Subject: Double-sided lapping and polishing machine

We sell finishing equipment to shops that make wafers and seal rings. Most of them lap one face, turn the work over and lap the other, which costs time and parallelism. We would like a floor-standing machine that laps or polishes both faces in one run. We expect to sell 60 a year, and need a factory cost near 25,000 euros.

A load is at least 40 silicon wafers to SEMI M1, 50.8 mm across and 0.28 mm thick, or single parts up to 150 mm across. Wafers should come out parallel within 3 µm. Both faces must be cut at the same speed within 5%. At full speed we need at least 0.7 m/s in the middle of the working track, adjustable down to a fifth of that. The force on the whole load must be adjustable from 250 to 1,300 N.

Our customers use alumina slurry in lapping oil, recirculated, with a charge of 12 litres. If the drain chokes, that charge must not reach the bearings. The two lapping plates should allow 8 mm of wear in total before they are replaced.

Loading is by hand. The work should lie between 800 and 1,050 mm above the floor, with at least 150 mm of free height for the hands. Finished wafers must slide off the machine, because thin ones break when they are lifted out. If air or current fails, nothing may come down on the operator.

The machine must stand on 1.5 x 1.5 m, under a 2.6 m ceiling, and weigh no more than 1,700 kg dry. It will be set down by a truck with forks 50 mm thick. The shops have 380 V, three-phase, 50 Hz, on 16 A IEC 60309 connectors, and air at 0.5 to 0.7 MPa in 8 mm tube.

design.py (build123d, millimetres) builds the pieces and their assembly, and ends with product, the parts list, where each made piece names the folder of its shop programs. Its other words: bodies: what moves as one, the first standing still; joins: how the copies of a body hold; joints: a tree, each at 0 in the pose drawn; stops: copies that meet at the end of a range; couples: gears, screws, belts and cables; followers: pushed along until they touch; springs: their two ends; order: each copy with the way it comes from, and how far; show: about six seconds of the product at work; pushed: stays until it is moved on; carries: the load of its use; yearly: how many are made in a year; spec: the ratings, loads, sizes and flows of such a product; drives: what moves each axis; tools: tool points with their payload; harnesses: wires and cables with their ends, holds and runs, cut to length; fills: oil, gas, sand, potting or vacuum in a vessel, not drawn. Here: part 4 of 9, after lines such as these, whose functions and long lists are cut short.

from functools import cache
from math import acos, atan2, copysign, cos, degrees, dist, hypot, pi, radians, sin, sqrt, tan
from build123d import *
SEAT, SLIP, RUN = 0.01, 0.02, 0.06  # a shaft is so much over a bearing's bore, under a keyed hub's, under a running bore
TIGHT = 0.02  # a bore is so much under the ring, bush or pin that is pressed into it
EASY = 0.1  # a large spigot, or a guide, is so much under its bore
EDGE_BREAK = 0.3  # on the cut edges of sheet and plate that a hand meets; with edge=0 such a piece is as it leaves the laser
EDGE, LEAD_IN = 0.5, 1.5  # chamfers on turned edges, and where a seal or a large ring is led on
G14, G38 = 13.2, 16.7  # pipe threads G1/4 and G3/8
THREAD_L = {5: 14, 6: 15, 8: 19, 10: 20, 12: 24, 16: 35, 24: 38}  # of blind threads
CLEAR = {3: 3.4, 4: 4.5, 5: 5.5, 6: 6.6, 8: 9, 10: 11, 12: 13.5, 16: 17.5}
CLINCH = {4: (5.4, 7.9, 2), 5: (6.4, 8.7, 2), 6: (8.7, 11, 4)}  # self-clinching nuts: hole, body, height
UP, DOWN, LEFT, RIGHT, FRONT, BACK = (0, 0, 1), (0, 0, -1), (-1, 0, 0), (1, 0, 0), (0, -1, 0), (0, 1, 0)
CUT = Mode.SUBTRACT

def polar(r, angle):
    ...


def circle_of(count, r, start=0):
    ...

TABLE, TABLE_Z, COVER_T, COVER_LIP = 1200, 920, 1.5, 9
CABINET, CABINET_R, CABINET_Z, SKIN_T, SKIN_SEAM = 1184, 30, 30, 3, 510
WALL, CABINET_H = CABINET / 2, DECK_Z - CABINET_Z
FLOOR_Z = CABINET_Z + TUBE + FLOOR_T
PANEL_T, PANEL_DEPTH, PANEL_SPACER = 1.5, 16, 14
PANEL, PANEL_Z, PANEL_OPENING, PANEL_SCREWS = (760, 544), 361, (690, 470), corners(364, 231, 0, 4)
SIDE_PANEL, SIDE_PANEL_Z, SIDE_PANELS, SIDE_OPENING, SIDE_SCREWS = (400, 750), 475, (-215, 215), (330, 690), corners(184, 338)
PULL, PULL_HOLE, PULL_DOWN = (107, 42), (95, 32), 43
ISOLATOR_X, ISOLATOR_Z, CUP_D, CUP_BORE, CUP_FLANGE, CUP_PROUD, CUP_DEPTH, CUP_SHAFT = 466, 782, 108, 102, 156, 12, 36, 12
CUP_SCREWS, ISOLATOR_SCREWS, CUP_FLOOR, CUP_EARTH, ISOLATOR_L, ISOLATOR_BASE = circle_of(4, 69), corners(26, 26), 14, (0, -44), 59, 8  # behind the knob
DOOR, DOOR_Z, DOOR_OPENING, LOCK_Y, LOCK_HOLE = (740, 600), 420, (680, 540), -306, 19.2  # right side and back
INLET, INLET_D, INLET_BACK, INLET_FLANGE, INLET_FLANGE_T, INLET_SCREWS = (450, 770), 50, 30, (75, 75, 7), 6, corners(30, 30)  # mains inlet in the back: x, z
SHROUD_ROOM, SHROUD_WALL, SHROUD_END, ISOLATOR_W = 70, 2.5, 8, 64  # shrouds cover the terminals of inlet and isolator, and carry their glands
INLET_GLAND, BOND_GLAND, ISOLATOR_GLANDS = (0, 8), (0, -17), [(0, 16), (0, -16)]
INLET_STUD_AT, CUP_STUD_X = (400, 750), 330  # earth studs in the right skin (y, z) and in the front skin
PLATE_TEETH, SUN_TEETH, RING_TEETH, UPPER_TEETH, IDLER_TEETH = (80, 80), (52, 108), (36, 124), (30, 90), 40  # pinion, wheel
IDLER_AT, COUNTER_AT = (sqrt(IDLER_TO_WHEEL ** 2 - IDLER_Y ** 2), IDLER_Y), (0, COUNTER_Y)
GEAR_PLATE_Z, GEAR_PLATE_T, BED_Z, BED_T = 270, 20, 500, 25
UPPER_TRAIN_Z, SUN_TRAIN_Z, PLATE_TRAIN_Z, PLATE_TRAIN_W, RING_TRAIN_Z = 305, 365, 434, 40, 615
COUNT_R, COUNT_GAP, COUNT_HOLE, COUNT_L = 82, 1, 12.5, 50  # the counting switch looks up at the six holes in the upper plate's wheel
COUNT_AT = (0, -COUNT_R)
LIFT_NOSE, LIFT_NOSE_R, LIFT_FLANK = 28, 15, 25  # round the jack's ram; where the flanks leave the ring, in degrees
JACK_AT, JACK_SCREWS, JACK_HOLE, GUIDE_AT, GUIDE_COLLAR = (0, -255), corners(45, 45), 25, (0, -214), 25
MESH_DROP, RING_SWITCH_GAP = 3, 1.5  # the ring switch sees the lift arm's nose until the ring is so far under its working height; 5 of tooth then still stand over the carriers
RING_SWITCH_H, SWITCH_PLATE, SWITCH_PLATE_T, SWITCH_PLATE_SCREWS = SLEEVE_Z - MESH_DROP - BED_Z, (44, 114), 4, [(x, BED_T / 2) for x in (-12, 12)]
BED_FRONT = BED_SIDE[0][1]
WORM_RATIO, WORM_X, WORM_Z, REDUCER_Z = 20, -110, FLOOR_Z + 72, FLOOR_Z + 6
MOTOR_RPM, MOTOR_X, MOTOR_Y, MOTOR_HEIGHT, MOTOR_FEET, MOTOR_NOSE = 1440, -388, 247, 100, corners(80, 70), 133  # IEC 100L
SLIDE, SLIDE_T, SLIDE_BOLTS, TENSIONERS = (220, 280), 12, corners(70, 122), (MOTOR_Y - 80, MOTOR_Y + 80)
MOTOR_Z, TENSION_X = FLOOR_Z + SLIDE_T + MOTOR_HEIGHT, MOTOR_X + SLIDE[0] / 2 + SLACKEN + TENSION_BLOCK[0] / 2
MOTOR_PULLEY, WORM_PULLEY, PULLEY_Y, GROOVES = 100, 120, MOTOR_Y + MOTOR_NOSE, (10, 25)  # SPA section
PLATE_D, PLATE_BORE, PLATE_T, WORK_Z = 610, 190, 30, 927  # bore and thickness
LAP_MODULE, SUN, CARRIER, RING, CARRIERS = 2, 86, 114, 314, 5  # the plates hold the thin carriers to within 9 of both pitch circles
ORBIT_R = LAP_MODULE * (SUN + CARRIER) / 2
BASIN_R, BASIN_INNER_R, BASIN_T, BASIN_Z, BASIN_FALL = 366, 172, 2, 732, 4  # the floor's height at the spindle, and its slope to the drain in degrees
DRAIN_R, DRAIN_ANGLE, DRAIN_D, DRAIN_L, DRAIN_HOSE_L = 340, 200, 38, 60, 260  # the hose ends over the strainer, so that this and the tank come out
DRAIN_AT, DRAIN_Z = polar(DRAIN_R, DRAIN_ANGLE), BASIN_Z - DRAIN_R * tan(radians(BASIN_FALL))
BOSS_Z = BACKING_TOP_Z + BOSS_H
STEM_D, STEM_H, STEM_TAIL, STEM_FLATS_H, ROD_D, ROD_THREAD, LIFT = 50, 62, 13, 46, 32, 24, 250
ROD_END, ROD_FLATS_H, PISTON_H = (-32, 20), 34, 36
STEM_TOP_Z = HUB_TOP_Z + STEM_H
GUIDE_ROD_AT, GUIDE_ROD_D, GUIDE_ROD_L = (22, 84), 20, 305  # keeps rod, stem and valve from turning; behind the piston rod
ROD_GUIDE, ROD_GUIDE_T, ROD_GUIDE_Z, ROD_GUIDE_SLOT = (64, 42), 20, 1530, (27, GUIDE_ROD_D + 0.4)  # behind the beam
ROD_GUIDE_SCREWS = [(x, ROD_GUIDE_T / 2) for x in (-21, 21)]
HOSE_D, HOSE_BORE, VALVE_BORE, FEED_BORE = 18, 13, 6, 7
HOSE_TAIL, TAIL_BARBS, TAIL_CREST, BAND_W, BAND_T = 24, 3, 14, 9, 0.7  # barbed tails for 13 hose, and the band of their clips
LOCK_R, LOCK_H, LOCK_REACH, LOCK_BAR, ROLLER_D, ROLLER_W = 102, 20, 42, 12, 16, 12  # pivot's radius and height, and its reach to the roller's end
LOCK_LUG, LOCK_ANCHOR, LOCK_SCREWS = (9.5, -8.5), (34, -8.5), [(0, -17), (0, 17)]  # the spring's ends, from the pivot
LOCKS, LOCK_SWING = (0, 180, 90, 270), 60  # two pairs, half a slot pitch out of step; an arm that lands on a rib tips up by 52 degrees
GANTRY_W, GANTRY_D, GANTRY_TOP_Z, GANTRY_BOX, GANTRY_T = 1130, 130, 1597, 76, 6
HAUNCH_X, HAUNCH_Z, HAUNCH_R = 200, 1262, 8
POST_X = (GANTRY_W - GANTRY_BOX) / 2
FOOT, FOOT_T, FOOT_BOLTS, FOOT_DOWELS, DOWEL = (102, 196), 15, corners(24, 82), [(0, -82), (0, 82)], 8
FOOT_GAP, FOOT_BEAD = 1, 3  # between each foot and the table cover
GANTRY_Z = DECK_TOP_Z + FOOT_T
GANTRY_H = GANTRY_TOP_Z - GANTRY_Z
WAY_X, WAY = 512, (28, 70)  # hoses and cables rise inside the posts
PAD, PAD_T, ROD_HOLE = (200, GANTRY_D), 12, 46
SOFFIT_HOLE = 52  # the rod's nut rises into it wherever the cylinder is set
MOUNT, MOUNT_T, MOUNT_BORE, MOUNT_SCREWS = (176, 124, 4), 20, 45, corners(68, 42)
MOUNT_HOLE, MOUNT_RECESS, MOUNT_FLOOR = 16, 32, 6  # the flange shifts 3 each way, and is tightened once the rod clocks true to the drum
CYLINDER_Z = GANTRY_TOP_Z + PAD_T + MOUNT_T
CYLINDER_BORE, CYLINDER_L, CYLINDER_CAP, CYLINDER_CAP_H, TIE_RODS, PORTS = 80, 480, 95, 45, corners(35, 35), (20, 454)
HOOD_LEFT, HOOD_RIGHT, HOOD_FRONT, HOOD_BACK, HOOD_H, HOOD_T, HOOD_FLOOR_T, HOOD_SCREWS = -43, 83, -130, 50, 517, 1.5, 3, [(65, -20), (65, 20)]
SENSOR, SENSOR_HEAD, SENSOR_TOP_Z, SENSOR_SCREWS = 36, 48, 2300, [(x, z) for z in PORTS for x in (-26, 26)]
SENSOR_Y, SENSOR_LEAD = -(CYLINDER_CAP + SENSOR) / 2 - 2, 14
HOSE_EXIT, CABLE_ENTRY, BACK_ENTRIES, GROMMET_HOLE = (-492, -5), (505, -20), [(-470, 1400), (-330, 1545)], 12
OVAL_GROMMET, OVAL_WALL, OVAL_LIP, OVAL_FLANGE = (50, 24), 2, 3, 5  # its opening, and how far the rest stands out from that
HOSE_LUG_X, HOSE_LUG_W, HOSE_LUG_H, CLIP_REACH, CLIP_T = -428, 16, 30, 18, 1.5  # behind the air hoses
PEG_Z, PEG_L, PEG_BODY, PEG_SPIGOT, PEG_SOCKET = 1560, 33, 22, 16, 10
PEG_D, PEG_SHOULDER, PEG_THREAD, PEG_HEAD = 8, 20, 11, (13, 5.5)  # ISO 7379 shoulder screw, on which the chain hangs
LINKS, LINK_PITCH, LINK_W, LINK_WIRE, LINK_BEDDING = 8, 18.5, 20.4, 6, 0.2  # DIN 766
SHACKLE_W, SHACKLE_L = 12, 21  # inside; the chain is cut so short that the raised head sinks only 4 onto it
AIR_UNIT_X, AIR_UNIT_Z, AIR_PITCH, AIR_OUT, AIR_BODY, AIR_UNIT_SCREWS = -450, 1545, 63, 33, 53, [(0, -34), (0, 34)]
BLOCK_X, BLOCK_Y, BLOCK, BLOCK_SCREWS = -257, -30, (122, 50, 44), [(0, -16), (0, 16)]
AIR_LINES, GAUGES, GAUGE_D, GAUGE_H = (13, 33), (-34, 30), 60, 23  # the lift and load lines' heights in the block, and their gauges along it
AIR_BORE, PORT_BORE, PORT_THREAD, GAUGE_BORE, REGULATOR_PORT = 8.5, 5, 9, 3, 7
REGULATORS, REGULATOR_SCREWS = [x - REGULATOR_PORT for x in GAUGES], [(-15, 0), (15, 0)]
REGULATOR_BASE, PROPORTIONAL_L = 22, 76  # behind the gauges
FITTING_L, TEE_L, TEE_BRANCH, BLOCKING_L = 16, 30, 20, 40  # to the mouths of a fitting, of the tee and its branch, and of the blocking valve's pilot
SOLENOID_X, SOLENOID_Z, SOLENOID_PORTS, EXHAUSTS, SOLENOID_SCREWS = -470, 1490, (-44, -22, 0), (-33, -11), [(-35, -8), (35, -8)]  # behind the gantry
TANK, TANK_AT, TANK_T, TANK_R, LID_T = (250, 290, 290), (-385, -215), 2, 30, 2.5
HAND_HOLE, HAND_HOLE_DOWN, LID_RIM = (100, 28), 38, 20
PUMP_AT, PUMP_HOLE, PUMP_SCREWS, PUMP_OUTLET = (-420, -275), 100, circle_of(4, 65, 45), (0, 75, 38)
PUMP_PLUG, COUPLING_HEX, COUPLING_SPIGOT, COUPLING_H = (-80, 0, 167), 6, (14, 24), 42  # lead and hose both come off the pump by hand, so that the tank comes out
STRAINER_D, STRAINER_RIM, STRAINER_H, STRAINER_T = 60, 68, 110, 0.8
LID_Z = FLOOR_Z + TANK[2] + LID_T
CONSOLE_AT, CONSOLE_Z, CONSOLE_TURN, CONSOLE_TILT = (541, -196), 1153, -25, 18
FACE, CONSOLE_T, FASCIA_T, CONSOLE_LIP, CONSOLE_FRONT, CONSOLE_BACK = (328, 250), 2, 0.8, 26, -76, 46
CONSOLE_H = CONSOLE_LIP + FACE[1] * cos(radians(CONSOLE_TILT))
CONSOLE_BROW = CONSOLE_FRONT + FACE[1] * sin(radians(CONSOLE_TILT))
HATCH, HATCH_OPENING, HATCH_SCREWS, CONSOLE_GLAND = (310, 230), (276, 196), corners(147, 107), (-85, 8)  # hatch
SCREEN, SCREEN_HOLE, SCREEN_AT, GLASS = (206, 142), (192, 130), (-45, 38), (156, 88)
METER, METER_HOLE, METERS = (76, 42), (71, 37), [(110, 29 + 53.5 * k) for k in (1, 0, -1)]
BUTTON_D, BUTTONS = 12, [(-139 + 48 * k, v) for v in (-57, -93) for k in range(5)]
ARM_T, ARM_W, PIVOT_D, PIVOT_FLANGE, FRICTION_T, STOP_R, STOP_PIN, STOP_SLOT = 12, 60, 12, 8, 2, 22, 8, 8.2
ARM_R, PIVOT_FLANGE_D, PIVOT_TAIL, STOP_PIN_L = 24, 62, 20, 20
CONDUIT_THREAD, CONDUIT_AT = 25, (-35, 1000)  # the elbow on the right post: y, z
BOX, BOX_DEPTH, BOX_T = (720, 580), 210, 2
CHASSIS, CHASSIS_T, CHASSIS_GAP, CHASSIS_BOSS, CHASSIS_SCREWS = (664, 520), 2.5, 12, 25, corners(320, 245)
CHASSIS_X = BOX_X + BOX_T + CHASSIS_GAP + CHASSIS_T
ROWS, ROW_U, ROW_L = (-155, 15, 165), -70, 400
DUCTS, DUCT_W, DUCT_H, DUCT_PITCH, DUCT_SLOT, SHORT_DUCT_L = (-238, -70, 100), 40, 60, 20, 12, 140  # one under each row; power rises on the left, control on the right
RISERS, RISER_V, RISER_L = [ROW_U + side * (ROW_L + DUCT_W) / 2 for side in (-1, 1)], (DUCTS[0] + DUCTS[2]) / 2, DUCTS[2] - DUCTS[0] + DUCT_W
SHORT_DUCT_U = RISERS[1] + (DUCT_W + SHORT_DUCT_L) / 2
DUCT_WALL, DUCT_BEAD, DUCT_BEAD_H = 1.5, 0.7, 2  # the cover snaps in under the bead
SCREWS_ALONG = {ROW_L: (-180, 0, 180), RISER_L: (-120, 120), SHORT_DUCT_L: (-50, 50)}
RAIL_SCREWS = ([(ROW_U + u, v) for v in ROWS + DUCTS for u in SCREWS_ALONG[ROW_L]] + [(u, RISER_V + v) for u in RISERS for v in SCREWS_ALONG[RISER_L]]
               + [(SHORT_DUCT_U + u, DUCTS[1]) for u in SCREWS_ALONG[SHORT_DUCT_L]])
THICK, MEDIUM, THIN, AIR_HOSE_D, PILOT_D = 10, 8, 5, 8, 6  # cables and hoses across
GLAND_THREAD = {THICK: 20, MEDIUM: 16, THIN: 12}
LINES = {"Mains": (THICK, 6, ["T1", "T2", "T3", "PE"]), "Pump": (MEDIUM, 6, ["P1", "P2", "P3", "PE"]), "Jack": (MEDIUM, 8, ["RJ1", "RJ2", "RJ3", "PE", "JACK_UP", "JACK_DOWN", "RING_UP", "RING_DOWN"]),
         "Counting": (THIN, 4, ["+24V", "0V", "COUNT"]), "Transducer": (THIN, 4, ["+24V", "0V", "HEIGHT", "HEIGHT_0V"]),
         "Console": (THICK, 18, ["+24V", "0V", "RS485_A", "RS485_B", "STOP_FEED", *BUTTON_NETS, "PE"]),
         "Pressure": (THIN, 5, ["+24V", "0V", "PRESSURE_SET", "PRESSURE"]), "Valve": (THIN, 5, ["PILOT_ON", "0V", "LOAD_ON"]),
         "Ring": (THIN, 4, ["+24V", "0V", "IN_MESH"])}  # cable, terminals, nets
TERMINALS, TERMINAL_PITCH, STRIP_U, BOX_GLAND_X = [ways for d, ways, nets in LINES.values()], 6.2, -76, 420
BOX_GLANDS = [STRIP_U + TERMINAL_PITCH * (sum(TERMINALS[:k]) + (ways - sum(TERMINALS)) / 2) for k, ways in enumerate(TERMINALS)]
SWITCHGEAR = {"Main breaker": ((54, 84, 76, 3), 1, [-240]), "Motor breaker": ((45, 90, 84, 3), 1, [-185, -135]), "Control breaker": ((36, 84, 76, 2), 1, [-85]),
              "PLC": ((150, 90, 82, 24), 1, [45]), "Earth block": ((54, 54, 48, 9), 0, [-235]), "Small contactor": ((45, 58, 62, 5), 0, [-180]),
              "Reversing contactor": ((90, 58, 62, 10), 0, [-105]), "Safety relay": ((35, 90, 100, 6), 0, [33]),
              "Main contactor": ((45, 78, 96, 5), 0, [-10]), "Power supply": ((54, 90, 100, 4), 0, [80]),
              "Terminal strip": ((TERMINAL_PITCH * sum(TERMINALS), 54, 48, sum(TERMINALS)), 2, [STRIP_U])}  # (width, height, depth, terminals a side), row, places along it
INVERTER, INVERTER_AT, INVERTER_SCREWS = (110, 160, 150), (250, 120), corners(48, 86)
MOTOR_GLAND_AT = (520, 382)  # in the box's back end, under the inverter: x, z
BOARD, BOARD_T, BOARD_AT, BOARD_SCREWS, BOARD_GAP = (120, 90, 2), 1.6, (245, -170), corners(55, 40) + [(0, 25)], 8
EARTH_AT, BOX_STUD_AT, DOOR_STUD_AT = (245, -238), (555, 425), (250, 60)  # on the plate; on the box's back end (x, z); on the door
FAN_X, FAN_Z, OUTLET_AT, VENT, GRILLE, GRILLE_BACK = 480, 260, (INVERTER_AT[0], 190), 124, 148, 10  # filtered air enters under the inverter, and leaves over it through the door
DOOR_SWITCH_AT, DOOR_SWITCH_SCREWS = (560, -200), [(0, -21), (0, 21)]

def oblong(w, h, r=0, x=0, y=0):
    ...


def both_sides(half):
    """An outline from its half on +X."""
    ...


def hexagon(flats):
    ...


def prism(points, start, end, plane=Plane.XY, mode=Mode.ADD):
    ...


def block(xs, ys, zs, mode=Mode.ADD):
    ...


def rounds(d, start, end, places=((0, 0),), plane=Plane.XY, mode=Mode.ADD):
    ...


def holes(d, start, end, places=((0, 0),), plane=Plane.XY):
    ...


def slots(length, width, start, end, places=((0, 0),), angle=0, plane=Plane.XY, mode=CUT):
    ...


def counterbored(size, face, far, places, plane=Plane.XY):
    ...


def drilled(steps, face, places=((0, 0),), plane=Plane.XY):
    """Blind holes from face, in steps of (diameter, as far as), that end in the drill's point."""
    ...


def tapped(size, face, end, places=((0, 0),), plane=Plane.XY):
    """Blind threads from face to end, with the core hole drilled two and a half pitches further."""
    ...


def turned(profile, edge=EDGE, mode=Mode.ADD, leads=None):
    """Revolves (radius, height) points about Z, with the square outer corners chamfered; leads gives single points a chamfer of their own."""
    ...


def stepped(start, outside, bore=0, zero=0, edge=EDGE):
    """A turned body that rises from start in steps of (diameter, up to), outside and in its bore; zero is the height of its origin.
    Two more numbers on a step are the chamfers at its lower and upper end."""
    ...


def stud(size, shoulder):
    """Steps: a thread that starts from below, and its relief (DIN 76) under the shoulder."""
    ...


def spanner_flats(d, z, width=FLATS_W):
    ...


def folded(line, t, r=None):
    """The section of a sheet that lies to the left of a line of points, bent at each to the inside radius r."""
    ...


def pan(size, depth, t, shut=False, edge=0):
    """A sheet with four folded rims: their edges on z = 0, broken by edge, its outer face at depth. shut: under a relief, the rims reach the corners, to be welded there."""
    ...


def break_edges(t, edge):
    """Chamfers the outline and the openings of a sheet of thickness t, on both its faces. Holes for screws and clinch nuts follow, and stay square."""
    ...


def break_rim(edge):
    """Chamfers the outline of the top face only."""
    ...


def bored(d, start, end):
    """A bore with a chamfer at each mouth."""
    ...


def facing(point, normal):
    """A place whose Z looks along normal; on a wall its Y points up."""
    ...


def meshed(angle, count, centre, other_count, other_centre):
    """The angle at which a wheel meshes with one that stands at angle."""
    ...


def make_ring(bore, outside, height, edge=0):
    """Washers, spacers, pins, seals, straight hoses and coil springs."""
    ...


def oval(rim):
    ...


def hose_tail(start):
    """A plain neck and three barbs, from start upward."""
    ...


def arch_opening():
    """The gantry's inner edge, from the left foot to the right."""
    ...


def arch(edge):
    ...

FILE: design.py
def make_back_arch(edge=EDGE_BREAK):
    with BuildPart() as part:
        arch(edge)
        holes(4, -GANTRY_T, 0, [(-SOLENOID_X + x, SOLENOID_Z - GANTRY_Z + z) for x, z in SOLENOID_SCREWS])
        holes(6, -GANTRY_T, 0, [(-GUIDE_ROD_AT[0] + x, ROD_GUIDE_Z - GANTRY_Z + z) for x, z in ROD_GUIDE_SCREWS])
        holes(GROMMET_HOLE, -GANTRY_T, 0, [(-x, z - GANTRY_Z) for x, z in BACK_ENTRIES])
    return part.part


def make_gantry_soffit():
    half = GANTRY_D / 2 - GANTRY_T
    with BuildPart() as part:
        prism(folded(arch_opening(), GANTRY_T, HAUNCH_R), -half, half, Plane.XZ)
        holes(SOFFIT_HOLE, 0, GANTRY_H)
    return part.part


def make_gantry_top(edge=EDGE_BREAK):
    with BuildPart() as part:
        prism(oblong(GANTRY_W, GANTRY_D - 2 * GANTRY_T), -GANTRY_T, 0)
        break_rim(edge)
        holes(ROD_HOLE, -GANTRY_T, 0)
        slots(*oval(OVAL_WALL), -GANTRY_T, 0, [HOSE_EXIT, CABLE_ENTRY])
        holes(5, -GANTRY_T, 0, [(BLOCK_X + x, BLOCK_Y + y) for x, y in BLOCK_SCREWS])
    return part.part


def gantry_side():
    half = GANTRY_D / 2 - GANTRY_T
    block((-half, half), (0, GANTRY_H - GANTRY_T), (-GANTRY_T, 0))


def make_gantry_left_side():
    with BuildPart() as part:
        gantry_side()
    return part.part


def make_gantry_right_side():
    with BuildPart() as part:
        gantry_side()
        holes(CONDUIT_THREAD, -GANTRY_T, 0, [(CONDUIT_AT[0], CONDUIT_AT[1] - GANTRY_Z)])
    return part.part


def make_gantry_foot():
    """As it lies under the right post."""
    with BuildPart() as part:
        prism(oblong(*FOOT, 4), 0, FOOT_T)
        holes(CLEAR[12], 0, FOOT_T, FOOT_BOLTS)
        holes(DOWEL, 0, FOOT_T, FOOT_DOWELS)
        slots(WAY[1], WAY[0], 0, FOOT_T, [(WAY_X - POST_X, 0)], 90)
    return part.part


def make_foot_seal():
    with BuildPart() as part:
        for rim, start, end in ((FOOT_GAP, 0, COVER_T), (FOOT_BEAD, COVER_T, COVER_T + FOOT_BEAD)):
            prism(oblong(*[size + 2 * rim for size in FOOT], 4 + rim - FOOT_GAP), start, end)
        chamfer(part.edges().group_by(Axis.Z)[-1], FOOT_BEAD - EDGE)
        prism(oblong(*FOOT, 4), 0, FOOT_T, mode=CUT)
    return part.part


def make_hose_lug():
    """Origin: the screw of the slurry hose's clip."""
    half = HOSE_LUG_W / 2
    with BuildPart() as part:
        prism(both_sides([(half, -HOSE_LUG_H), (half, half, half - 2)]), -GANTRY_T, 0)
        holes(5, -GANTRY_T, 0)
    return part.part


def make_cylinder_pad(edge=EDGE_BREAK):
    with BuildPart() as part:
        prism(oblong(*PAD, 3), 0, PAD_T)
        break_rim(edge)
        holes(ROD_HOLE, 0, PAD_T)
        holes(10, 0, PAD_T, MOUNT_SCREWS)
    return part.part


def make_cylinder_flange():
    with BuildPart() as part:
        prism(oblong(*MOUNT), 0, MOUNT_T)
        bored(MOUNT_BORE, 0, MOUNT_T)
        holes(MOUNT_HOLE, 0, MOUNT_T, MOUNT_SCREWS)
        holes(MOUNT_RECESS, MOUNT_FLOOR, MOUNT_T, MOUNT_SCREWS)
        counterbored(10, 0, MOUNT_T, TIE_RODS)
        tapped(5, MOUNT_T, MOUNT_T - 12, HOOD_SCREWS)
    return part.part


def make_cylinder():
    """The two end caps, with their ports and tie rods."""
    half, cap = CYLINDER_CAP / 2, CYLINDER_CAP_H
    with BuildPart() as part:
        stepped(-18, [(MOUNT_BORE - RUN, 1)])
        for z in (0, CYLINDER_L - cap):
            prism(oblong(CYLINDER_CAP, CYLINDER_CAP, 8), z, z + cap)
        rounds(10, cap, CYLINDER_L - cap, TIE_RODS)
        holes(ROD_D, -18, cap)
        holes(10, 0, 20, TIE_RODS)
        holes(G38, -half, 11 - half, [(0, z) for z in PORTS], Plane.YZ)
        holes(8, -half, -24, [(0, z) for z in PORTS], Plane.YZ)
        holes(6, *PORTS, [(-29, 0)])
        holes(5, half - 10, half, SENSOR_SCREWS, Plane.XZ)
    return part.part


def make_cylinder_barrel():
    """A drawn profile, whose lobes hide the tie rods."""
    span = CYLINDER_CAP_H, CYLINDER_L - CYLINDER_CAP_H
    with BuildPart() as part:
        rounds(CYLINDER_BORE + 7, *span)
        rounds(18, *span, TIE_RODS)
        holes(CYLINDER_BORE, *span)
        holes(10 + EASY, *span, TIE_RODS)
    return part.part


def make_piston_rod():
    """z = 0 is the top of the stem. The piston meets the upper cap at full lift."""
    top = CYLINDER_Z + CYLINDER_L - CYLINDER_CAP_H - LIFT - STEM_TOP_Z
    with BuildPart() as part:
        stepped(ROD_END[0], [(ROD_THREAD, ROD_END[1]), (ROD_D - RUN, top - PISTON_H), (CYLINDER_BORE - RUN, top)])
        spanner_flats(ROD_D, ROD_FLATS_H)
    return part.part


def make_transducer():
    """Reads the piston's magnet through the barrel. y = 0 lies on the cylinder's caps."""
    top = SENSOR_TOP_Z - CYLINDER_Z
    with BuildPart() as part:
        prism(oblong(SENSOR, SENSOR, 4, 0, -SENSOR / 2 - 2), 8, top - 45)
        prism(oblong(SENSOR_HEAD, SENSOR_HEAD, 5, 0, -SENSOR / 2 - 2), top - 45, top - 10)
        holes(SENSOR - 6, top - 18, top - 10, [(0, -SENSOR / 2 - 2)])
        block((-3, 3), (-SENSOR - 2, -SENSOR + 1), (8, top - 45), CUT)
        for z in PORTS:
            block((-33, 33), (-4, 0), (z - 9, z + 9))
        holes(CLEAR[5], 0, 4, SENSOR_SCREWS, Plane.XZ)
    return part.part


def make_transducer_cap():
    with BuildPart() as part:
        prism(oblong(SENSOR_HEAD + 4, SENSOR_HEAD + 4, 6), -10, 0)
        chamfer(part.edges().group_by(Axis.Z)[-1], 2)
        rounds(SENSOR - 6, -17, -10)
        rounds(9, SENSOR_HEAD / 2, SENSOR_HEAD / 2 + 5, [(-11, -9), (11, -9)], Plane.XZ)  # screw heads
    return part.part


def make_cylinder_cover(edge=EDGE_BREAK):
    with BuildPart() as part:
        prism(folded([(HOOD_LEFT, -CYLINDER_CAP / 2 - 2), (HOOD_LEFT, HOOD_FRONT), (HOOD_RIGHT, HOOD_FRONT), (HOOD_RIGHT, HOOD_BACK)], HOOD_T, 2.5), 0, HOOD_H)
        break_edges(HOOD_T, edge)
        holes(GROMMET_HOLE, HOOD_RIGHT - HOOD_T, HOOD_RIGHT, [(SENSOR_Y, SENSOR_LEAD)], Plane.YZ)
    return part.part


def cover_end(thickness):
    """Closes the cylinder's cover, round the cylinder and the transducer."""
    left, right, front, clear, notch = HOOD_LEFT + HOOD_T, HOOD_RIGHT - HOOD_T, HOOD_FRONT + HOOD_T, CYLINDER_CAP / 2 + 2, SENSOR / 2 + 2
    prism([(left, -clear), (left, front, 2.5), (right, front, 2.5), (right, HOOD_BACK), (clear, HOOD_BACK), (clear, -clear),
           (notch, -clear), (notch, -clear - SENSOR - 2), (-notch, -clear - SENSOR - 2), (-notch, -clear)], 0, thickness)


def make_cover_floor():
    with BuildPart() as part:
        cover_end(HOOD_FLOOR_T)
        holes(CLEAR[5], 0, HOOD_FLOOR_T, HOOD_SCREWS)
    return part.part


def make_cover_lid():
    with BuildPart() as part:
        cover_end(HOOD_T)
    return part.part

def make_chain_peg():
    """The screw's shoulder sits in a socket, so that its thread takes no bending."""
    floor = PEG_L - PEG_SOCKET
    with BuildPart() as part:
        stepped(-GANTRY_T, [(PEG_SPIGOT, 0), (PEG_BODY, floor), (PEG_SPIGOT, PEG_L)])
        tapped(6, PEG_L, floor - THREAD_L[6])
        holes(PEG_D, floor, PEG_L)
    return part.part


def make_peg_screw():
    """z = 0 is the end of the shoulder."""
    top = PEG_SHOULDER + PEG_HEAD[1]
    with BuildPart() as part:
        stepped(-PEG_THREAD, [(6, 0), (PEG_D - SLIP, PEG_SHOULDER), (PEG_HEAD[0], top)], edge=0)
        prism(hexagon(4), top - 3, top, mode=CUT)
    return part.part


def make_chain():
    """Hangs from z = 0; its first link lies in the plane XZ."""
    r = (LINK_W - LINK_WIRE) / 2
    top, low = LINK_WIRE / 2 - r, LINK_BEDDING - LINK_PITCH - LINK_WIRE / 2 + r
    with BuildPart() as link:
        rounds(LINK_WIRE, low, top, [(-r, 0), (r, 0)])
        for z, side in ((top, -1), (low, 1)):
            with BuildSketch(Plane((side * r, 0, z))):
                Circle(LINK_WIRE / 2)
            revolve(axis=Axis((0, 0, z), BACK), revolution_arc=180)
    with BuildPart() as part:
        with Locations(*[Pos(0, 0, -LINK_PITCH * k) * Rot(0, 0, 90 * k) for k in range(LINKS)]):
            add(link.part)
    return part.part


def make_shackle():
    """Its pin lies on z = 0, in the last link; its bow takes the eye bolt of the raised head."""
    r, pin = (SHACKLE_W + LINK_WIRE) / 2, [(0, LINK_WIRE / 2)]
    bow, cheek = SHACKLE_W / 2 - SHACKLE_L, SHACKLE_W / 2 + LINK_WIRE
    with BuildPart() as part:
        rounds(LINK_WIRE, -cheek, cheek + LINK_WIRE, pin, Plane.YZ)
        for side in (-1, 1):
            rounds(2 * LINK_WIRE, side * (SHACKLE_W / 2 - EDGE), side * (cheek + EDGE), pin, Plane.YZ)
        rounds(LINK_WIRE, bow, 0, [(-r, 0), (r, 0)])
        with BuildSketch(Plane((r, 0, bow))):
            Circle(LINK_WIRE / 2)
        revolve(axis=Axis((0, 0, bow), BACK), revolution_arc=180)
    return part.part


# ======== Air and slurry

def make_air_unit():
    """Filter regulator and lubricator on one wall bracket. Origin: on the wall, at the height of the ports."""
    half = AIR_PITCH / 2
    reach = half + AIR_BODY / 2
    with BuildPart() as part:
        for x in (-half, half):
            prism(oblong(AIR_BODY, AIR_BODY, 9, x, -AIR_OUT), -28, 16)
        block((-6, 6), (-AIR_OUT - 22, 0), (-20, 20))
        block((-9, 9), (-4, 0), (-43, 43))
        rounds(40, 16, 23, [(-half, -AIR_OUT)])
        rounds(17, 16, 32, [(half, -AIR_OUT)])
        holes(CLEAR[6], 0, 4, AIR_UNIT_SCREWS, Plane.XZ)
        holes(8, -reach, reach, [(-AIR_OUT, 0)], Plane.YZ)
        for side in (-1, 1):
            holes(G14, side * reach, side * (reach - 10), [(-AIR_OUT, 0)], Plane.YZ)
    return part.part


def make_air_knob():
    with BuildPart() as part:
        turned([(0, 0), (18, 0), (18, 20), (16, 22), (16, 52, 4), (0, 52)], 0)
        holes(4, 26, 52, circle_of(12, 17))
    return part.part


def make_air_bowl(drain):
    """Hangs from z = 0, in a guard with sight slots."""
    with BuildPart() as part:
        turned([(0, 0), (22, 0), (22, -8), (19, -10), (19, -66, 8), (6, -66), (6, -66 - drain), (0, -66 - drain)], 0)
        holes(32, -58, 0)
        for plane in (Plane.XZ, Plane.YZ):
            for side in (-1, 1):
                slots(30, 10, side * 17.5, side * 20, [(0, -30)], 90, plane)
    return part.part


def make_gauge(d, stem):
    """Its back is at z = stem; with a stem it has a G1/4 tail."""
    with BuildPart() as part:
        stepped(stem, [(d, stem + 24)], [(0, stem + 20), (d - 5, stem + 24)])
        if stem:
            prism(oblong(14, 14), 0, stem)
            rounds(G14, -9, 0)
    return part.part


def make_dial(d):
    with BuildPart() as part:
        rounds(d - 5, 0, 1)
        with Locations((0, 0, 1)):
            with PolarLocations(0.37 * d, 11, -45, 270, endpoint=True):
                Box(0.09 * d, 0.8, 0.8, mode=CUT)
    return part.part


def make_needle(d):
    with BuildPart() as part:
        prism([(-0.14 * d, -1.4), (0.36 * d, -0.4), (0.36 * d, 0.4), (-0.14 * d, 1.4)], 0.8, 1.4)
        rounds(0.12 * d, 0, 2)
    return part.part


def gauge_ways():
    """From the mouth of each gauge's port to its line."""
    return [(Vector(x, -BLOCK[1] / 2, GAUGE_H), Vector(x, 0, z)) for x, z in zip(GAUGES, AIR_LINES)]


def make_gauge_block():
    """Two air lines cross it; each is led out at the back through a regulator, and tapped behind that for a gauge."""
    end, face, height = BLOCK[0] / 2, BLOCK[1] / 2, BLOCK[2]
    with BuildPart() as part:
        block((-end, end), (-face, face), (0, height))
        for z, regulator in zip(AIR_LINES, REGULATORS):
            for side in (-1, 1):
                tapped(G14, side * end, side * (end - PORT_THREAD), [(0, z)], Plane.YZ)
                drilled([(AIR_BORE, regulator + side * (REGULATOR_PORT - PORT_BORE / 2))], side * end, [(0, z)], Plane.YZ)
                drilled([(PORT_BORE, 0)], -face, [(regulator + side * REGULATOR_PORT, z)], Plane.XZ)
            tapped(4, -face, 10 - face, [(regulator + x, GAUGE_H + y) for x, y in REGULATOR_SCREWS], Plane.XZ)
        tapped(G14, face, face - PORT_THREAD - 2, [(x, GAUGE_H) for x in GAUGES], Plane.XZ)
        for mouth, line in gauge_ways():
            drilled([(GAUGE_BORE, (line - mouth).length)], 0, plane=Plane(mouth, z_dir=line - mouth))
        holes(CLEAR[5], 0, height, BLOCK_SCREWS)
    return part.part


def regulator_base():
    """Screwed to the gauge block, z = 0, over the two ports of its line."""
    prism(oblong(40, 36, 3), 0, REGULATOR_BASE)
    holes(CLEAR[4], 0, REGULATOR_BASE, REGULATOR_SCREWS)
    holes(PORT_BORE, 0, 12, [(side * REGULATOR_PORT, AIR_LINES[0] - GAUGE_H) for side in (-1, 1)])
    slots(2 * REGULATOR_PORT + AIR_BORE, AIR_BORE, 6, 12, [(0, AIR_LINES[0] - GAUGE_H)])


def make_regulator():
    """Set by hand: the pressure over the piston."""
    with BuildPart() as part:
        regulator_base()
        stepped(REGULATOR_BASE, [(18, 34), (22, 56)], edge=1)
    return part.part


def make_proportional_regulator():
    """Set by the PLC: the pressure under the piston, which carries a share of the head's weight in each stage of a run."""
    with BuildPart() as part:
        regulator_base()
        prism(oblong(21, 36, 3), REGULATOR_BASE, PROPORTIONAL_L)
    return part.part


def make_solenoid_valve():
    """Lies on the wall, z = 0, with its ports looking up along +Y."""
    with BuildPart() as part:
        block((-55, 55), (-18, 18), (0, 28))
        block((-92, 92), (-12, 14), (2, 26))
        holes(G14, -18, -8, [(-x, 14) for x in SOLENOID_PORTS], Plane.XZ)
        holes(G14, 8, 18, [(-x, 14) for x in EXHAUSTS], Plane.XZ)
        holes(CLEAR[4], 0, 28, SOLENOID_SCREWS)
    return part.part


def make_silencer():
    with BuildPart() as part:
        turned([(0, -7), (G14 / 2, -7), (G14 / 2, 5), (4.5, 22, 2), (0, 22)], 0)
        prism(hexagon(16), 0, 5)
    return part.part


def push_in(thread, length=FITTING_L):
    """A straight fitting for 8 mm tube."""
    stepped(-7, [(thread, 0), (13, length - 3), (14, length)], edge=0)
    prism(hexagon(thread + 2), 0, 7)
    holes(PORT_BORE, -7, length)


def make_fitting():
    with BuildPart() as part:
        push_in(G14)
    return part.part


def make_tee():
    branch = [(0, TEE_L / 2)]
    with BuildPart() as part:
        rounds(12, -TEE_BRANCH, 0, branch, Plane.XZ)
        push_in(G14, TEE_L)
        holes(4.5, -TEE_BRANCH, 0, branch, Plane.XZ)
    return part.part


def throttle():
    """Its needle screw looks up, along +Y."""
    for d, height in ((9, 14), (6, 20)):
        rounds(d, -height, 0, [(0, FITTING_L / 2)], Plane.XZ)
    push_in(G38)


def make_throttle():
    with BuildPart() as part:
        throttle()
    return part.part


def make_blocking_valve():
    pilot = [(0, FITTING_L / 2)]
    with BuildPart() as part:
        rounds(12, -BLOCKING_L, 0, pilot, Plane.YZ)
        throttle()
        holes(4, -BLOCKING_L, FITTING_L - BLOCKING_L, pilot, Plane.YZ)
    return part.part


def make_elbow_fitting():
    with BuildPart() as part:
        stepped(-7, [(G14, 0), (15, 24)])
        prism(hexagon(17), 0, 6)
        rounds(14, -20, 0, [(0, 16)], Plane.XZ)
        holes(5, -7, 18)
        holes(4.5, -20, 0, [(0, 16)], Plane.XZ)
    return part.part


def make_hose_clip():
    """A P-clip round the slurry hose, which runs along X; its screw is at the origin."""
    with BuildPart() as part:
        rounds(HOSE_D + 2 * CLIP_T, -6, 6, [(CLIP_REACH, HOSE_D / 2 + CLIP_T)], Plane.YZ)
        block((-6, 6), (-6, CLIP_REACH), (0, 2 * CLIP_T))
        holes(HOSE_D, -6, 6, [(CLIP_REACH, HOSE_D / 2 + CLIP_T)], Plane.YZ)
        holes(CLEAR[5], 0, 2 * CLIP_T)
    return part.part


def make_tank_shell():
    w, length, h = TANK
    with BuildPart() as part:
        prism(folded([(-w / 2, h), (-w / 2, 0), (w / 2, 0), (w / 2, h)], TANK_T, TANK_R), -length / 2, length / 2, Plane.XZ)
    return part.part


def make_tank_end():
    half, h = TANK[0] / 2 - TANK_T, TANK[2]
    with BuildPart() as part:
        prism([(-half, h), (-half, TANK_T, TANK_R), (half, TANK_T, TANK_R), (half, h)], -TANK_T, 0)
        slots(*HAND_HOLE, -TANK_T, 0, [(0, h - HAND_HOLE_DOWN)])
    return part.part


def make_tank_lid():
    pump = (PUMP_AT[0] - TANK_AT[0], PUMP_AT[1] - TANK_AT[1])
    with BuildPart() as part:
        pan((TANK[0] + 4 * LID_T, TANK[1] + 4 * LID_T), LID_RIM, LID_T)
        holes(PUMP_HOLE, 0, LID_RIM, [pump])
        holes(CLINCH[6][0], 0, LID_RIM, [(pump[0] + x, pump[1] + y) for x, y in PUMP_SCREWS])
        holes(STRAINER_D + 1, 0, LID_RIM, [(DRAIN_AT[0] - TANK_AT[0], DRAIN_AT[1] - TANK_AT[1])])
    return part.part


def make_strainer():
    """Hangs by its rim in the lid, z = 0, and keeps broken work from the pump."""
    r, t = STRAINER_D / 2, STRAINER_T
    with BuildPart() as part:
        stepped(-STRAINER_H, [(STRAINER_D, 0), (STRAINER_RIM, t)], [(0, t - STRAINER_H), (STRAINER_D - 2 * t, t)], edge=0)
        with Locations((0, 0, -0.6 * STRAINER_H)):
            with PolarLocations(r, 18):
                Box(4 * t, 1, 0.7 * STRAINER_H, mode=CUT)
    return part.part


def make_pump():
    """An immersion pump; z = 0 is the underside of its flange."""
    x, y, top = PUMP_OUTLET
    with BuildPart() as part:
        stepped(-265, [(94, -225), (56, 0), (150, 10), (70, 50), (110, 175), (90, 190)], edge=2)
        block((-14, 14), (0, y + 14), (10, top))
        block((-95, -50), (-30, 30), (95, 155))
        rounds(12, 155, PUMP_PLUG[2], [PUMP_PLUG[:2]])
        holes(CLEAR[6], 0, 10, PUMP_SCREWS)
        holes(12, -265, 30)
        holes(10, -y - 4, 0, [(x, 24)], Plane.XZ)
        holes(G38, top - 11, top, [(x, y)])
    return part.part


def make_coupling_plug():
    """z = 0 is the pump's outlet, for this and the socket."""
    with BuildPart() as part:
        stepped(-8, [(G38, 0), COUPLING_SPIGOT])
        prism(hexagon(21), 0, COUPLING_HEX)
        holes(VALVE_BORE, -8, COUPLING_SPIGOT[1])
    return part.part


def make_coupling_socket():
    with BuildPart() as part:
        stepped(COUPLING_HEX, [(26, COUPLING_H - 14), (22, COUPLING_H)], [COUPLING_SPIGOT, (VALVE_BORE, COUPLING_H)])
        hose_tail(COUPLING_H)
        holes(VALVE_BORE, COUPLING_H, COUPLING_H + HOSE_TAIL)
    return part.part


# ======== Console; its origin is the swivel's axis at the underside

def make_console_shell(edge=EDGE_BREAK):
    half = FACE[0] / 2
    with BuildPart() as part:
        prism(folded([(CONSOLE_FRONT, CONSOLE_LIP - 0.7), (CONSOLE_FRONT, 0), (CONSOLE_BACK, 0), (CONSOLE_BACK, CONSOLE_H), (CONSOLE_BROW + CONSOLE_T, CONSOLE_H)], CONSOLE_T), -half, half, Plane.YZ)
        prism(oblong(*HATCH_OPENING, 6, 0, CONSOLE_H / 2), -CONSOLE_BACK, CONSOLE_T - CONSOLE_BACK, Plane.XZ, CUT)
        break_edges(CONSOLE_T, edge)
        holes(CLINCH[4][0], -CONSOLE_BACK, CONSOLE_T - CONSOLE_BACK, [(x, CONSOLE_H / 2 + z) for x, z in HATCH_SCREWS], Plane.XZ)
        holes(CONDUIT_THREAD + 0.5, 0, CONSOLE_T, [CONSOLE_GLAND])
    return part.part


def make_console_side():
    t, lean = CONSOLE_T, tan(radians(CONSOLE_TILT))
    brow = CONSOLE_BROW + t / cos(radians(CONSOLE_TILT)) - t * lean
    with BuildPart() as part:
        prism([(CONSOLE_FRONT + t, CONSOLE_LIP - 0.4), (CONSOLE_FRONT + t, t, t), (CONSOLE_BACK - t, t, t), (CONSOLE_BACK - t, CONSOLE_H - t, t), (brow, CONSOLE_H - t)], 0, t)
    return part.part


def console_front(low, top):
    prism(oblong(*FACE), low, top)
    for size, place in [(SCREEN_HOLE, SCREEN_AT)] + [(METER_HOLE, place) for place in METERS]:
        prism(oblong(*size, 0, *place), low, top, mode=CUT)
    holes(BUTTON_D + 0.2, low, top, BUTTONS)


def make_console_face():
    with BuildPart() as part:
        console_front(-CONSOLE_T, 0)
    return part.part


def make_console_fascia(edge=EDGE_BREAK):
    """Brushed sheet, stuck on the painted face."""
    with BuildPart() as part:
        console_front(0, FASCIA_T)
        break_rim(edge)
    return part.part


def make_console_hatch(edge=EDGE_BREAK):
    with BuildPart() as part:
        prism(oblong(*HATCH, 4), 0, CONSOLE_T)
        break_edges(CONSOLE_T, edge)
        holes(CLEAR[4], 0, CONSOLE_T, HATCH_SCREWS)
    return part.part


def panel_unit(bezel, hole, proud, depth):
    """A case that snaps into the console, whose fascia is z = 0."""
    prism(oblong(*bezel, 3), 0, proud)
    prism(oblong(hole[0] - 0.4, hole[1] - 0.4), -depth, 0)
    block((-hole[0] / 2 - 0.5, hole[0] / 2 + 0.5), (-8, 8), (-CONSOLE_T - FASCIA_T - 3, -CONSOLE_T - FASCIA_T))
    prism(oblong(hole[0] - 3.4, hole[1] - 3.4), 1.5 - depth, 0, mode=CUT)


def make_screen():
    with BuildPart() as part:
        panel_unit(SCREEN, SCREEN_HOLE, 6, 30)
        prism(oblong(*GLASS, 0, 0, 6), 4, 6, mode=CUT)
    return part.part


def make_screen_glass():
    with BuildPart() as part:
        prism(oblong(*GLASS), 0, 1)
    return part.part


def make_meter():
    with BuildPart() as part:
        panel_unit(METER, METER_HOLE, 4, 24)
        prism(oblong(METER[0] - 18, METER[1] - 20), 2, 4, mode=CUT)
        with Locations((0, -5, 2.5)):
            with GridLocations(18, 1, 3, 1):
                Box(11, 7, 2)
    return part.part


def make_button():
    with BuildPart() as part:
        stepped(-22, [(BUTTON_D, 0), (BUTTON_D + 4, 2), (BUTTON_D - 3, 5)])
    return part.part


def make_console_arm():
    """Origin: the swivel's axis. The curved slot ends the console's swing."""
    x, y, half = POST_X - CONSOLE_AT[0], -GANTRY_D / 2 - CONSOLE_AT[1], ARM_W / 2
    with BuildPart() as part:
        prism([(-half, -half, ARM_R), (half, -half, ARM_R), (x + half, y), (x - half, y)], 0, ARM_T)
        holes(PIVOT_D, 0, ARM_T)
        with BuildSketch():
            SlotArc(Edge.make_three_point_arc(*[polar(STOP_R, 90 + CONSOLE_TURN * k / 2) for k in range(3)]), STOP_SLOT)
        extrude(amount=ARM_T, mode=CUT)
    return part.part


def make_console_pivot():
    neck = -PIVOT_FLANGE - FRICTION_T - ARM_T + 1
    with BuildPart() as part:
        stepped(neck - PIVOT_TAIL, [*stud(10, neck), (PIVOT_D - RUN, -PIVOT_FLANGE), (PIVOT_FLANGE_D, 0)])
        holes(STOP_PIN - TIGHT, -PIVOT_FLANGE, 0, [(0, STOP_R)])
    return part.part


def make_swivel_knob():
    """A fluted clamping knob; its face is on z = 0 and it hangs below."""
    with BuildPart() as part:
        turned([(0, 0), (28, 0), (28, -8), (16, -18), (7, -38, 3), (0, -38)])
        holes(10, -20, 0, circle_of(8, 30))
        holes(10, -23, 0)
    return part.part


def make_conduit_elbow():
    """Screws into the post, z = 0; its mouth looks along -X."""
    with BuildPart() as part:
        stepped(-8, [(25, 0), (30, 38)], edge=3)
        rounds(29, -30, 0, [(0, 22)], Plane.YZ)
        holes(20, -8, 32)
        holes(21, -30, 0, [(0, 22)], Plane.YZ)
    return part.part


# ======== Electrical box

def make_electrical_box():
    """Open toward z = 0; as fitted, X points to the front and Y up."""
    (w, h), rim = BOX, WALL - SKIN_T
    with BuildPart() as part:
        pan(BOX, BOX_DEPTH, BOX_T, shut=True)
        for (d, ways, nets), y in zip(LINES.values(), BOX_GLANDS):
            holes(GLAND_THREAD[d] + 0.5, -h / 2, BOX_T - h / 2, [(-y, rim - BOX_GLAND_X)], Plane.XZ)
        holes(CLINCH[4][0], h / 2 - BOX_T, h / 2, [(-DOOR_SWITCH_AT[1] - y, rim - DOOR_SWITCH_AT[0] - x) for x, y in DOOR_SWITCH_SCREWS], Plane.XZ)
        prism(oblong(VENT, VENT, 0, FAN_Z - DOOR_Z, rim - FAN_X), -w / 2, BOX_T - w / 2, Plane.YZ, CUT)
        holes(GLAND_THREAD[THICK] + 0.5, -w / 2, BOX_T - w / 2, [(MOTOR_GLAND_AT[1] - DOOR_Z, rim - MOTOR_GLAND_AT[0])], Plane.YZ)
    return part.part


def make_chassis_boss():
    return make_ring(6, CHASSIS_BOSS, CHASSIS_GAP)


def make_chassis():
    """The mounting plate; its face is z = 0."""
    with BuildPart() as part:
        prism(oblong(*CHASSIS, 5), -CHASSIS_T, 0)
        holes(CLEAR[6], -CHASSIS_T, 0, CHASSIS_SCREWS)
        holes(4, -CHASSIS_T, 0, RAIL_SCREWS + [(INVERTER_AT[0] + u, INVERTER_AT[1] + v) for u, v in INVERTER_SCREWS])
        holes(3, -CHASSIS_T, 0, [(BOARD_AT[0] + u, BOARD_AT[1] + v) for u, v in BOARD_SCREWS])
    return part.part


def make_din_rail():
    """EN 60715, 35 x 7.5."""
    with BuildPart() as part:
        prism(folded([(-17.5, 6.5), (-13.5, 6.5), (-13.5, 0), (13.5, 0), (13.5, 6.5), (17.5, 6.5)], 1, 0.8), -ROW_L / 2, ROW_L / 2, Plane.YZ)
        holes(CLEAR[4], 0, 1, [(u, 0) for u in SCREWS_ALONG[ROW_L]])
    return part.part


def duct_slots(length, middle=0):
    return [middle - length / 2 + DUCT_PITCH * k for k in range(1, int(length / DUCT_PITCH))]


@cache
def make_duct(length, crossings=()):
    """Its fingers are broken out where other ducts meet it."""
    inside, ledge = DUCT_W / 2 - DUCT_WALL, DUCT_H - DUCT_BEAD_H
    with BuildPart() as part:
        prism(oblong(length, DUCT_W), 0, DUCT_H)
        prism(both_sides([(inside, 1), (inside, ledge), (inside - DUCT_BEAD, ledge), (inside - DUCT_BEAD, DUCT_H)]), -length / 2, length / 2, Plane.YZ, CUT)
        with Locations([(u, 0, DUCT_H) for u in duct_slots(length)]):
            Box(DUCT_SLOT, DUCT_W, 2 * DUCT_H - 16, mode=CUT)
        for x in crossings:
            prism(oblong(DUCT_W, DUCT_W, 0, x), 1, DUCT_H, mode=CUT)
        holes(CLEAR[4], 0, 1, [(u, 0) for u in SCREWS_ALONG[length]])
    return part.part


@cache
def make_duct_cover(length):
    """z = 0 lies on the duct's fingers."""
    half, t, barb = DUCT_W / 2, DUCT_WALL, DUCT_W / 2 - DUCT_WALL - 0.1
    neck = barb - DUCT_BEAD
    with BuildPart() as part:
        prism(both_sides([(neck - 1, 0), (neck - 1, -5), (neck, -5), (barb, -DUCT_BEAD_H), (neck, -DUCT_BEAD_H), (neck, 0), (half, 0), (half, t)]), -length / 2, length / 2, Plane.YZ)
    return part.part


@cache
def make_rail_unit(width, height, depth, ways):
    """Switchgear that snaps on the rail, with a row of terminals above and below its nose."""
    with BuildPart() as part:
        block((-width / 2, width / 2), (-height / 2, height / 2), (4.5, 0.75 * depth))
        block((-width / 2, width / 2), (-height / 4, height / 4), (4.5, depth))
        block((-width / 2, width / 2), (-17, 17), (0, 7.5), CUT)
        block((-width / 2, width / 2), (-17.55, 17.55), (6.45, 7.5), CUT)
        block((-width / 2, width / 2), (-21, -19), (0, 20), CUT)
        holes(min(6, 0.6 * width / ways), 0.75 * depth - 5, 0.75 * depth, [(width * ((k + 0.5) / ways - 0.5), side * 0.38 * height) for k in range(ways) for side in (-1, 1)])
    return part.part


def make_inverter():
    """Air rises through the fins behind its case."""
    width, height, depth = INVERTER
    with BuildPart() as part:
        prism(oblong(width, height + 26, 3), 0, 4)
        prism(oblong(width, height, 4), 4, depth)
        with Locations((0, 0, 26)):
            with GridLocations(9, 1, 11, 1):
                Box(6, height, 40, mode=CUT)
        prism(oblong(64, 70, 4, 0, 30), depth, depth + 8)
        holes(CLEAR[4], 0, 4, INVERTER_SCREWS)
    return part.part


def make_relay_board():
    with BuildPart() as part:
        prism(oblong(*BOARD), 0, BOARD_T)
        holes(3.2, 0, BOARD_T, BOARD_SCREWS)
    return part.part


def make_fan():
    with BuildPart() as part:
        prism(oblong(120, 120, 6), 0, 25)
        holes(114, 0, 25)
        rounds(44, 0, 25)
        with Locations((0, 0, 1.5)):
            with PolarLocations(39, 4, 45):
                Box(40, 5, 3)
        with Locations((0, 0, 14)):
            with PolarLocations(37, 7):
                Box(34, 24, 1.5, rotation=(40, 0, 0))
    return part.part


def make_grille(sheet):
    """Holds a filter mat, and snaps into a sheet whose outside is z = 0."""
    with BuildPart() as part:
        prism(oblong(GRILLE, GRILLE, 5), 0, 6)
        prism(oblong(VENT - 0.4, VENT - 0.4), -GRILLE_BACK, 0)
        block((-VENT / 2 - 0.5, VENT / 2 + 0.5), (-15, 15), (-sheet - 3, -sheet))
        prism(oblong(VENT - 6, VENT - 6), -GRILLE_BACK, 4, mode=CUT)
        with GridLocations(1, 11, 1, 10):
            Box(VENT - 10, 7, 14, mode=CUT)
    return part.part


def make_door_switch():
    """Stands on the floor of the box; its plunger reaches the shut door."""
    with BuildPart() as part:
        block((-25, 20), (-15, 15), (0, 46))
        rounds(8, 20, WALL + PANEL_DEPTH - PANEL_T - DOOR_SWITCH_AT[0], [(0, 36)], Plane.YZ)
        block((-8, 8), (-27, 27), (0, 4))
        holes(CLEAR[4], 0, 4, DOOR_SWITCH_SCREWS)
    return part.part


# ======== Places

FLIP, SPINDLE = Rot(180, 0, 0), (0, 0)
PLATE_TURN, SUN_TURN, RING_TURN = (meshed(0, pinion, COUNTER_AT, wheel, SPINDLE) for pinion, wheel in (PLATE_TEETH, SUN_TEETH, RING_TEETH))
IDLER_TURN = meshed(0, UPPER_TEETH[0], COUNTER_AT, IDLER_TEETH, IDLER_AT)
HEAD_TURN = meshed(IDLER_TURN, IDLER_TEETH, IDLER_AT, UPPER_TEETH[1], SPINDLE)
ORBIT_TURNS = [(RING * RING_TURN + SUN * SUN_TURN - 180) / (SUN + RING) + 360 * k / CARRIERS for k in range(CARRIERS)]
ON_CARRIERS = [Pos(*polar(ORBIT_R, a), WORK_Z) * Rot(0, 0, a + (RING_TURN - a) * RING / CARRIER) for a in ORBIT_TURNS]
ON_LOWER, ON_SUN, ON_RING, ON_HEAD = (Rot(0, 0, a) for a in (PLATE_TURN, SUN_TURN, RING_TURN, HEAD_TURN))
ON_LOCKS = [ON_HEAD * Rot(0, 0, angle) * Pos(LOCK_R, 0, BOSS_Z + LOCK_H) for angle in LOCKS]
LOCK_SPRINGS = [[(place * Pos(x, 0, z)).position for x, z in (LOCK_LUG, LOCK_ANCHOR)] for place in ON_LOCKS]
QUARTERS = [Rot(0, 0, 90 * k) for k in range(4)]  # front, right, back, left
ON_END_PANELS = [facing((0, -WALL, PANEL_Z), FRONT), facing((0, WALL, PANEL_Z), BACK)]
ON_SIDE_PANELS = [facing((-WALL, y, SIDE_PANEL_Z), LEFT) for y in SIDE_PANELS]
PANEL_FIXINGS = [place * Pos(*p) for places, screws in ((ON_END_PANELS, PANEL_SCREWS), (ON_SIDE_PANELS, SIDE_SCREWS)) for place in places for p in screws]
PULLS = [place * Pos(0, size[1] / 2 - PULL_DOWN, PANEL_DEPTH) for places, size in ((ON_END_PANELS, PANEL), (ON_SIDE_PANELS, SIDE_PANEL)) for place in places]
ON_CUP = facing((ISOLATOR_X, -WALL, ISOLATOR_Z), FRONT)
ON_ISOLATOR = ON_CUP * Pos(0, 0, CUP_PROUD - CUP_DEPTH)
BEHIND_CUP = ON_ISOLATOR * Pos(0, 0, -CUP_FLOOR)
ON_CUP_EARTH = BEHIND_CUP * Pos(*CUP_EARTH) * FLIP
ON_DOOR, ON_CHASSIS = facing((WALL, 0, DOOR_Z), RIGHT), facing((CHASSIS_X, 0, DOOR_Z), RIGHT)
ON_FAN, ON_OUTLET, ON_INLET = facing((FAN_X, BOX[0] / 2, FAN_Z), BACK), ON_DOOR * Pos(*OUTLET_AT, PANEL_DEPTH), facing((INLET[0], WALL, INLET[1]), BACK)
ON_STUDS = [facing((BOX_STUD_AT[0], BOX[0] / 2 - BOX_T, BOX_STUD_AT[1]), FRONT), ON_DOOR * Pos(*DOOR_STUD_AT, PANEL_DEPTH - PANEL_T) * FLIP, ON_CHASSIS * Pos(*EARTH_AT),
            facing((WALL - SKIN_T, *INLET_STUD_AT), LEFT), facing((CUP_STUD_X, SKIN_T - WALL, ISOLATOR_Z + CUP_EARTH[1]), BACK)]
ON_INLET_GLAND, ON_BOND_GLAND = (ON_INLET * Pos(*p, -INLET_BACK - SHROUD_ROOM) * FLIP for p in (INLET_GLAND, BOND_GLAND))
ON_SHROUD_GLANDS = [ON_INLET_GLAND] + [BEHIND_CUP * Pos(*p, -ISOLATOR_L - SHROUD_ROOM) * FLIP for p in ISOLATOR_GLANDS]
ON_MOTOR_GLAND = facing((MOTOR_GLAND_AT[0], BOX[0] / 2, MOTOR_GLAND_AT[1]), BACK)
ON_RAILS = {name: [ON_CHASSIS * Pos(u, ROWS[row]) for u in places] for name, (sizes, row, places) in SWITCHGEAR.items()}
ON_DUCTS, ON_SHORT_DUCT = [ON_CHASSIS * Pos(ROW_U, v) for v in DUCTS], ON_CHASSIS * Pos(SHORT_DUCT_U, DUCTS[1])
ON_RISERS = [ON_CHASSIS * Pos(u, RISER_V) * QUARTERS[1] for u in RISERS]
BOX_Z, BOX_TOP_Z = DOOR_Z - BOX[1] / 2, DOOR_Z + BOX[1] / 2
ON_SLIDE = Pos(MOTOR_X, MOTOR_Y, FLOOR_Z + SLIDE_T)
ON_MOTOR_SHAFT, ON_WORM = facing((MOTOR_X, PULLEY_Y, MOTOR_Z), BACK), facing((WORM_X, PULLEY_Y, WORM_Z), BACK)
ON_BELTS = [Plane((WORM_X, PULLEY_Y + y, WORM_Z), (MOTOR_X - WORM_X, 0, MOTOR_Z - WORM_Z), BACK).location for y in GROOVES]
ON_COUNT = Pos(*COUNT_AT, UPPER_TRAIN_Z - COUNT_GAP) * FLIP
ON_SWITCH_PLATE = facing((0, BED_FRONT, BED_Z), FRONT)

ON_RING_SWITCH = facing((0, JACK_AT[1] - LIFT_NOSE - RING_SWITCH_GAP, BED_Z + RING_SWITCH_H), FRONT)
ON_BASIN = Pos(0, 0, BASIN_Z) * Rot(0, 0, DRAIN_ANGLE) * Rot(0, BASIN_FALL, 0)
ON_COUPLING = Pos(*PUMP_AT, LID_Z) * Pos(*PUMP_OUTLET)
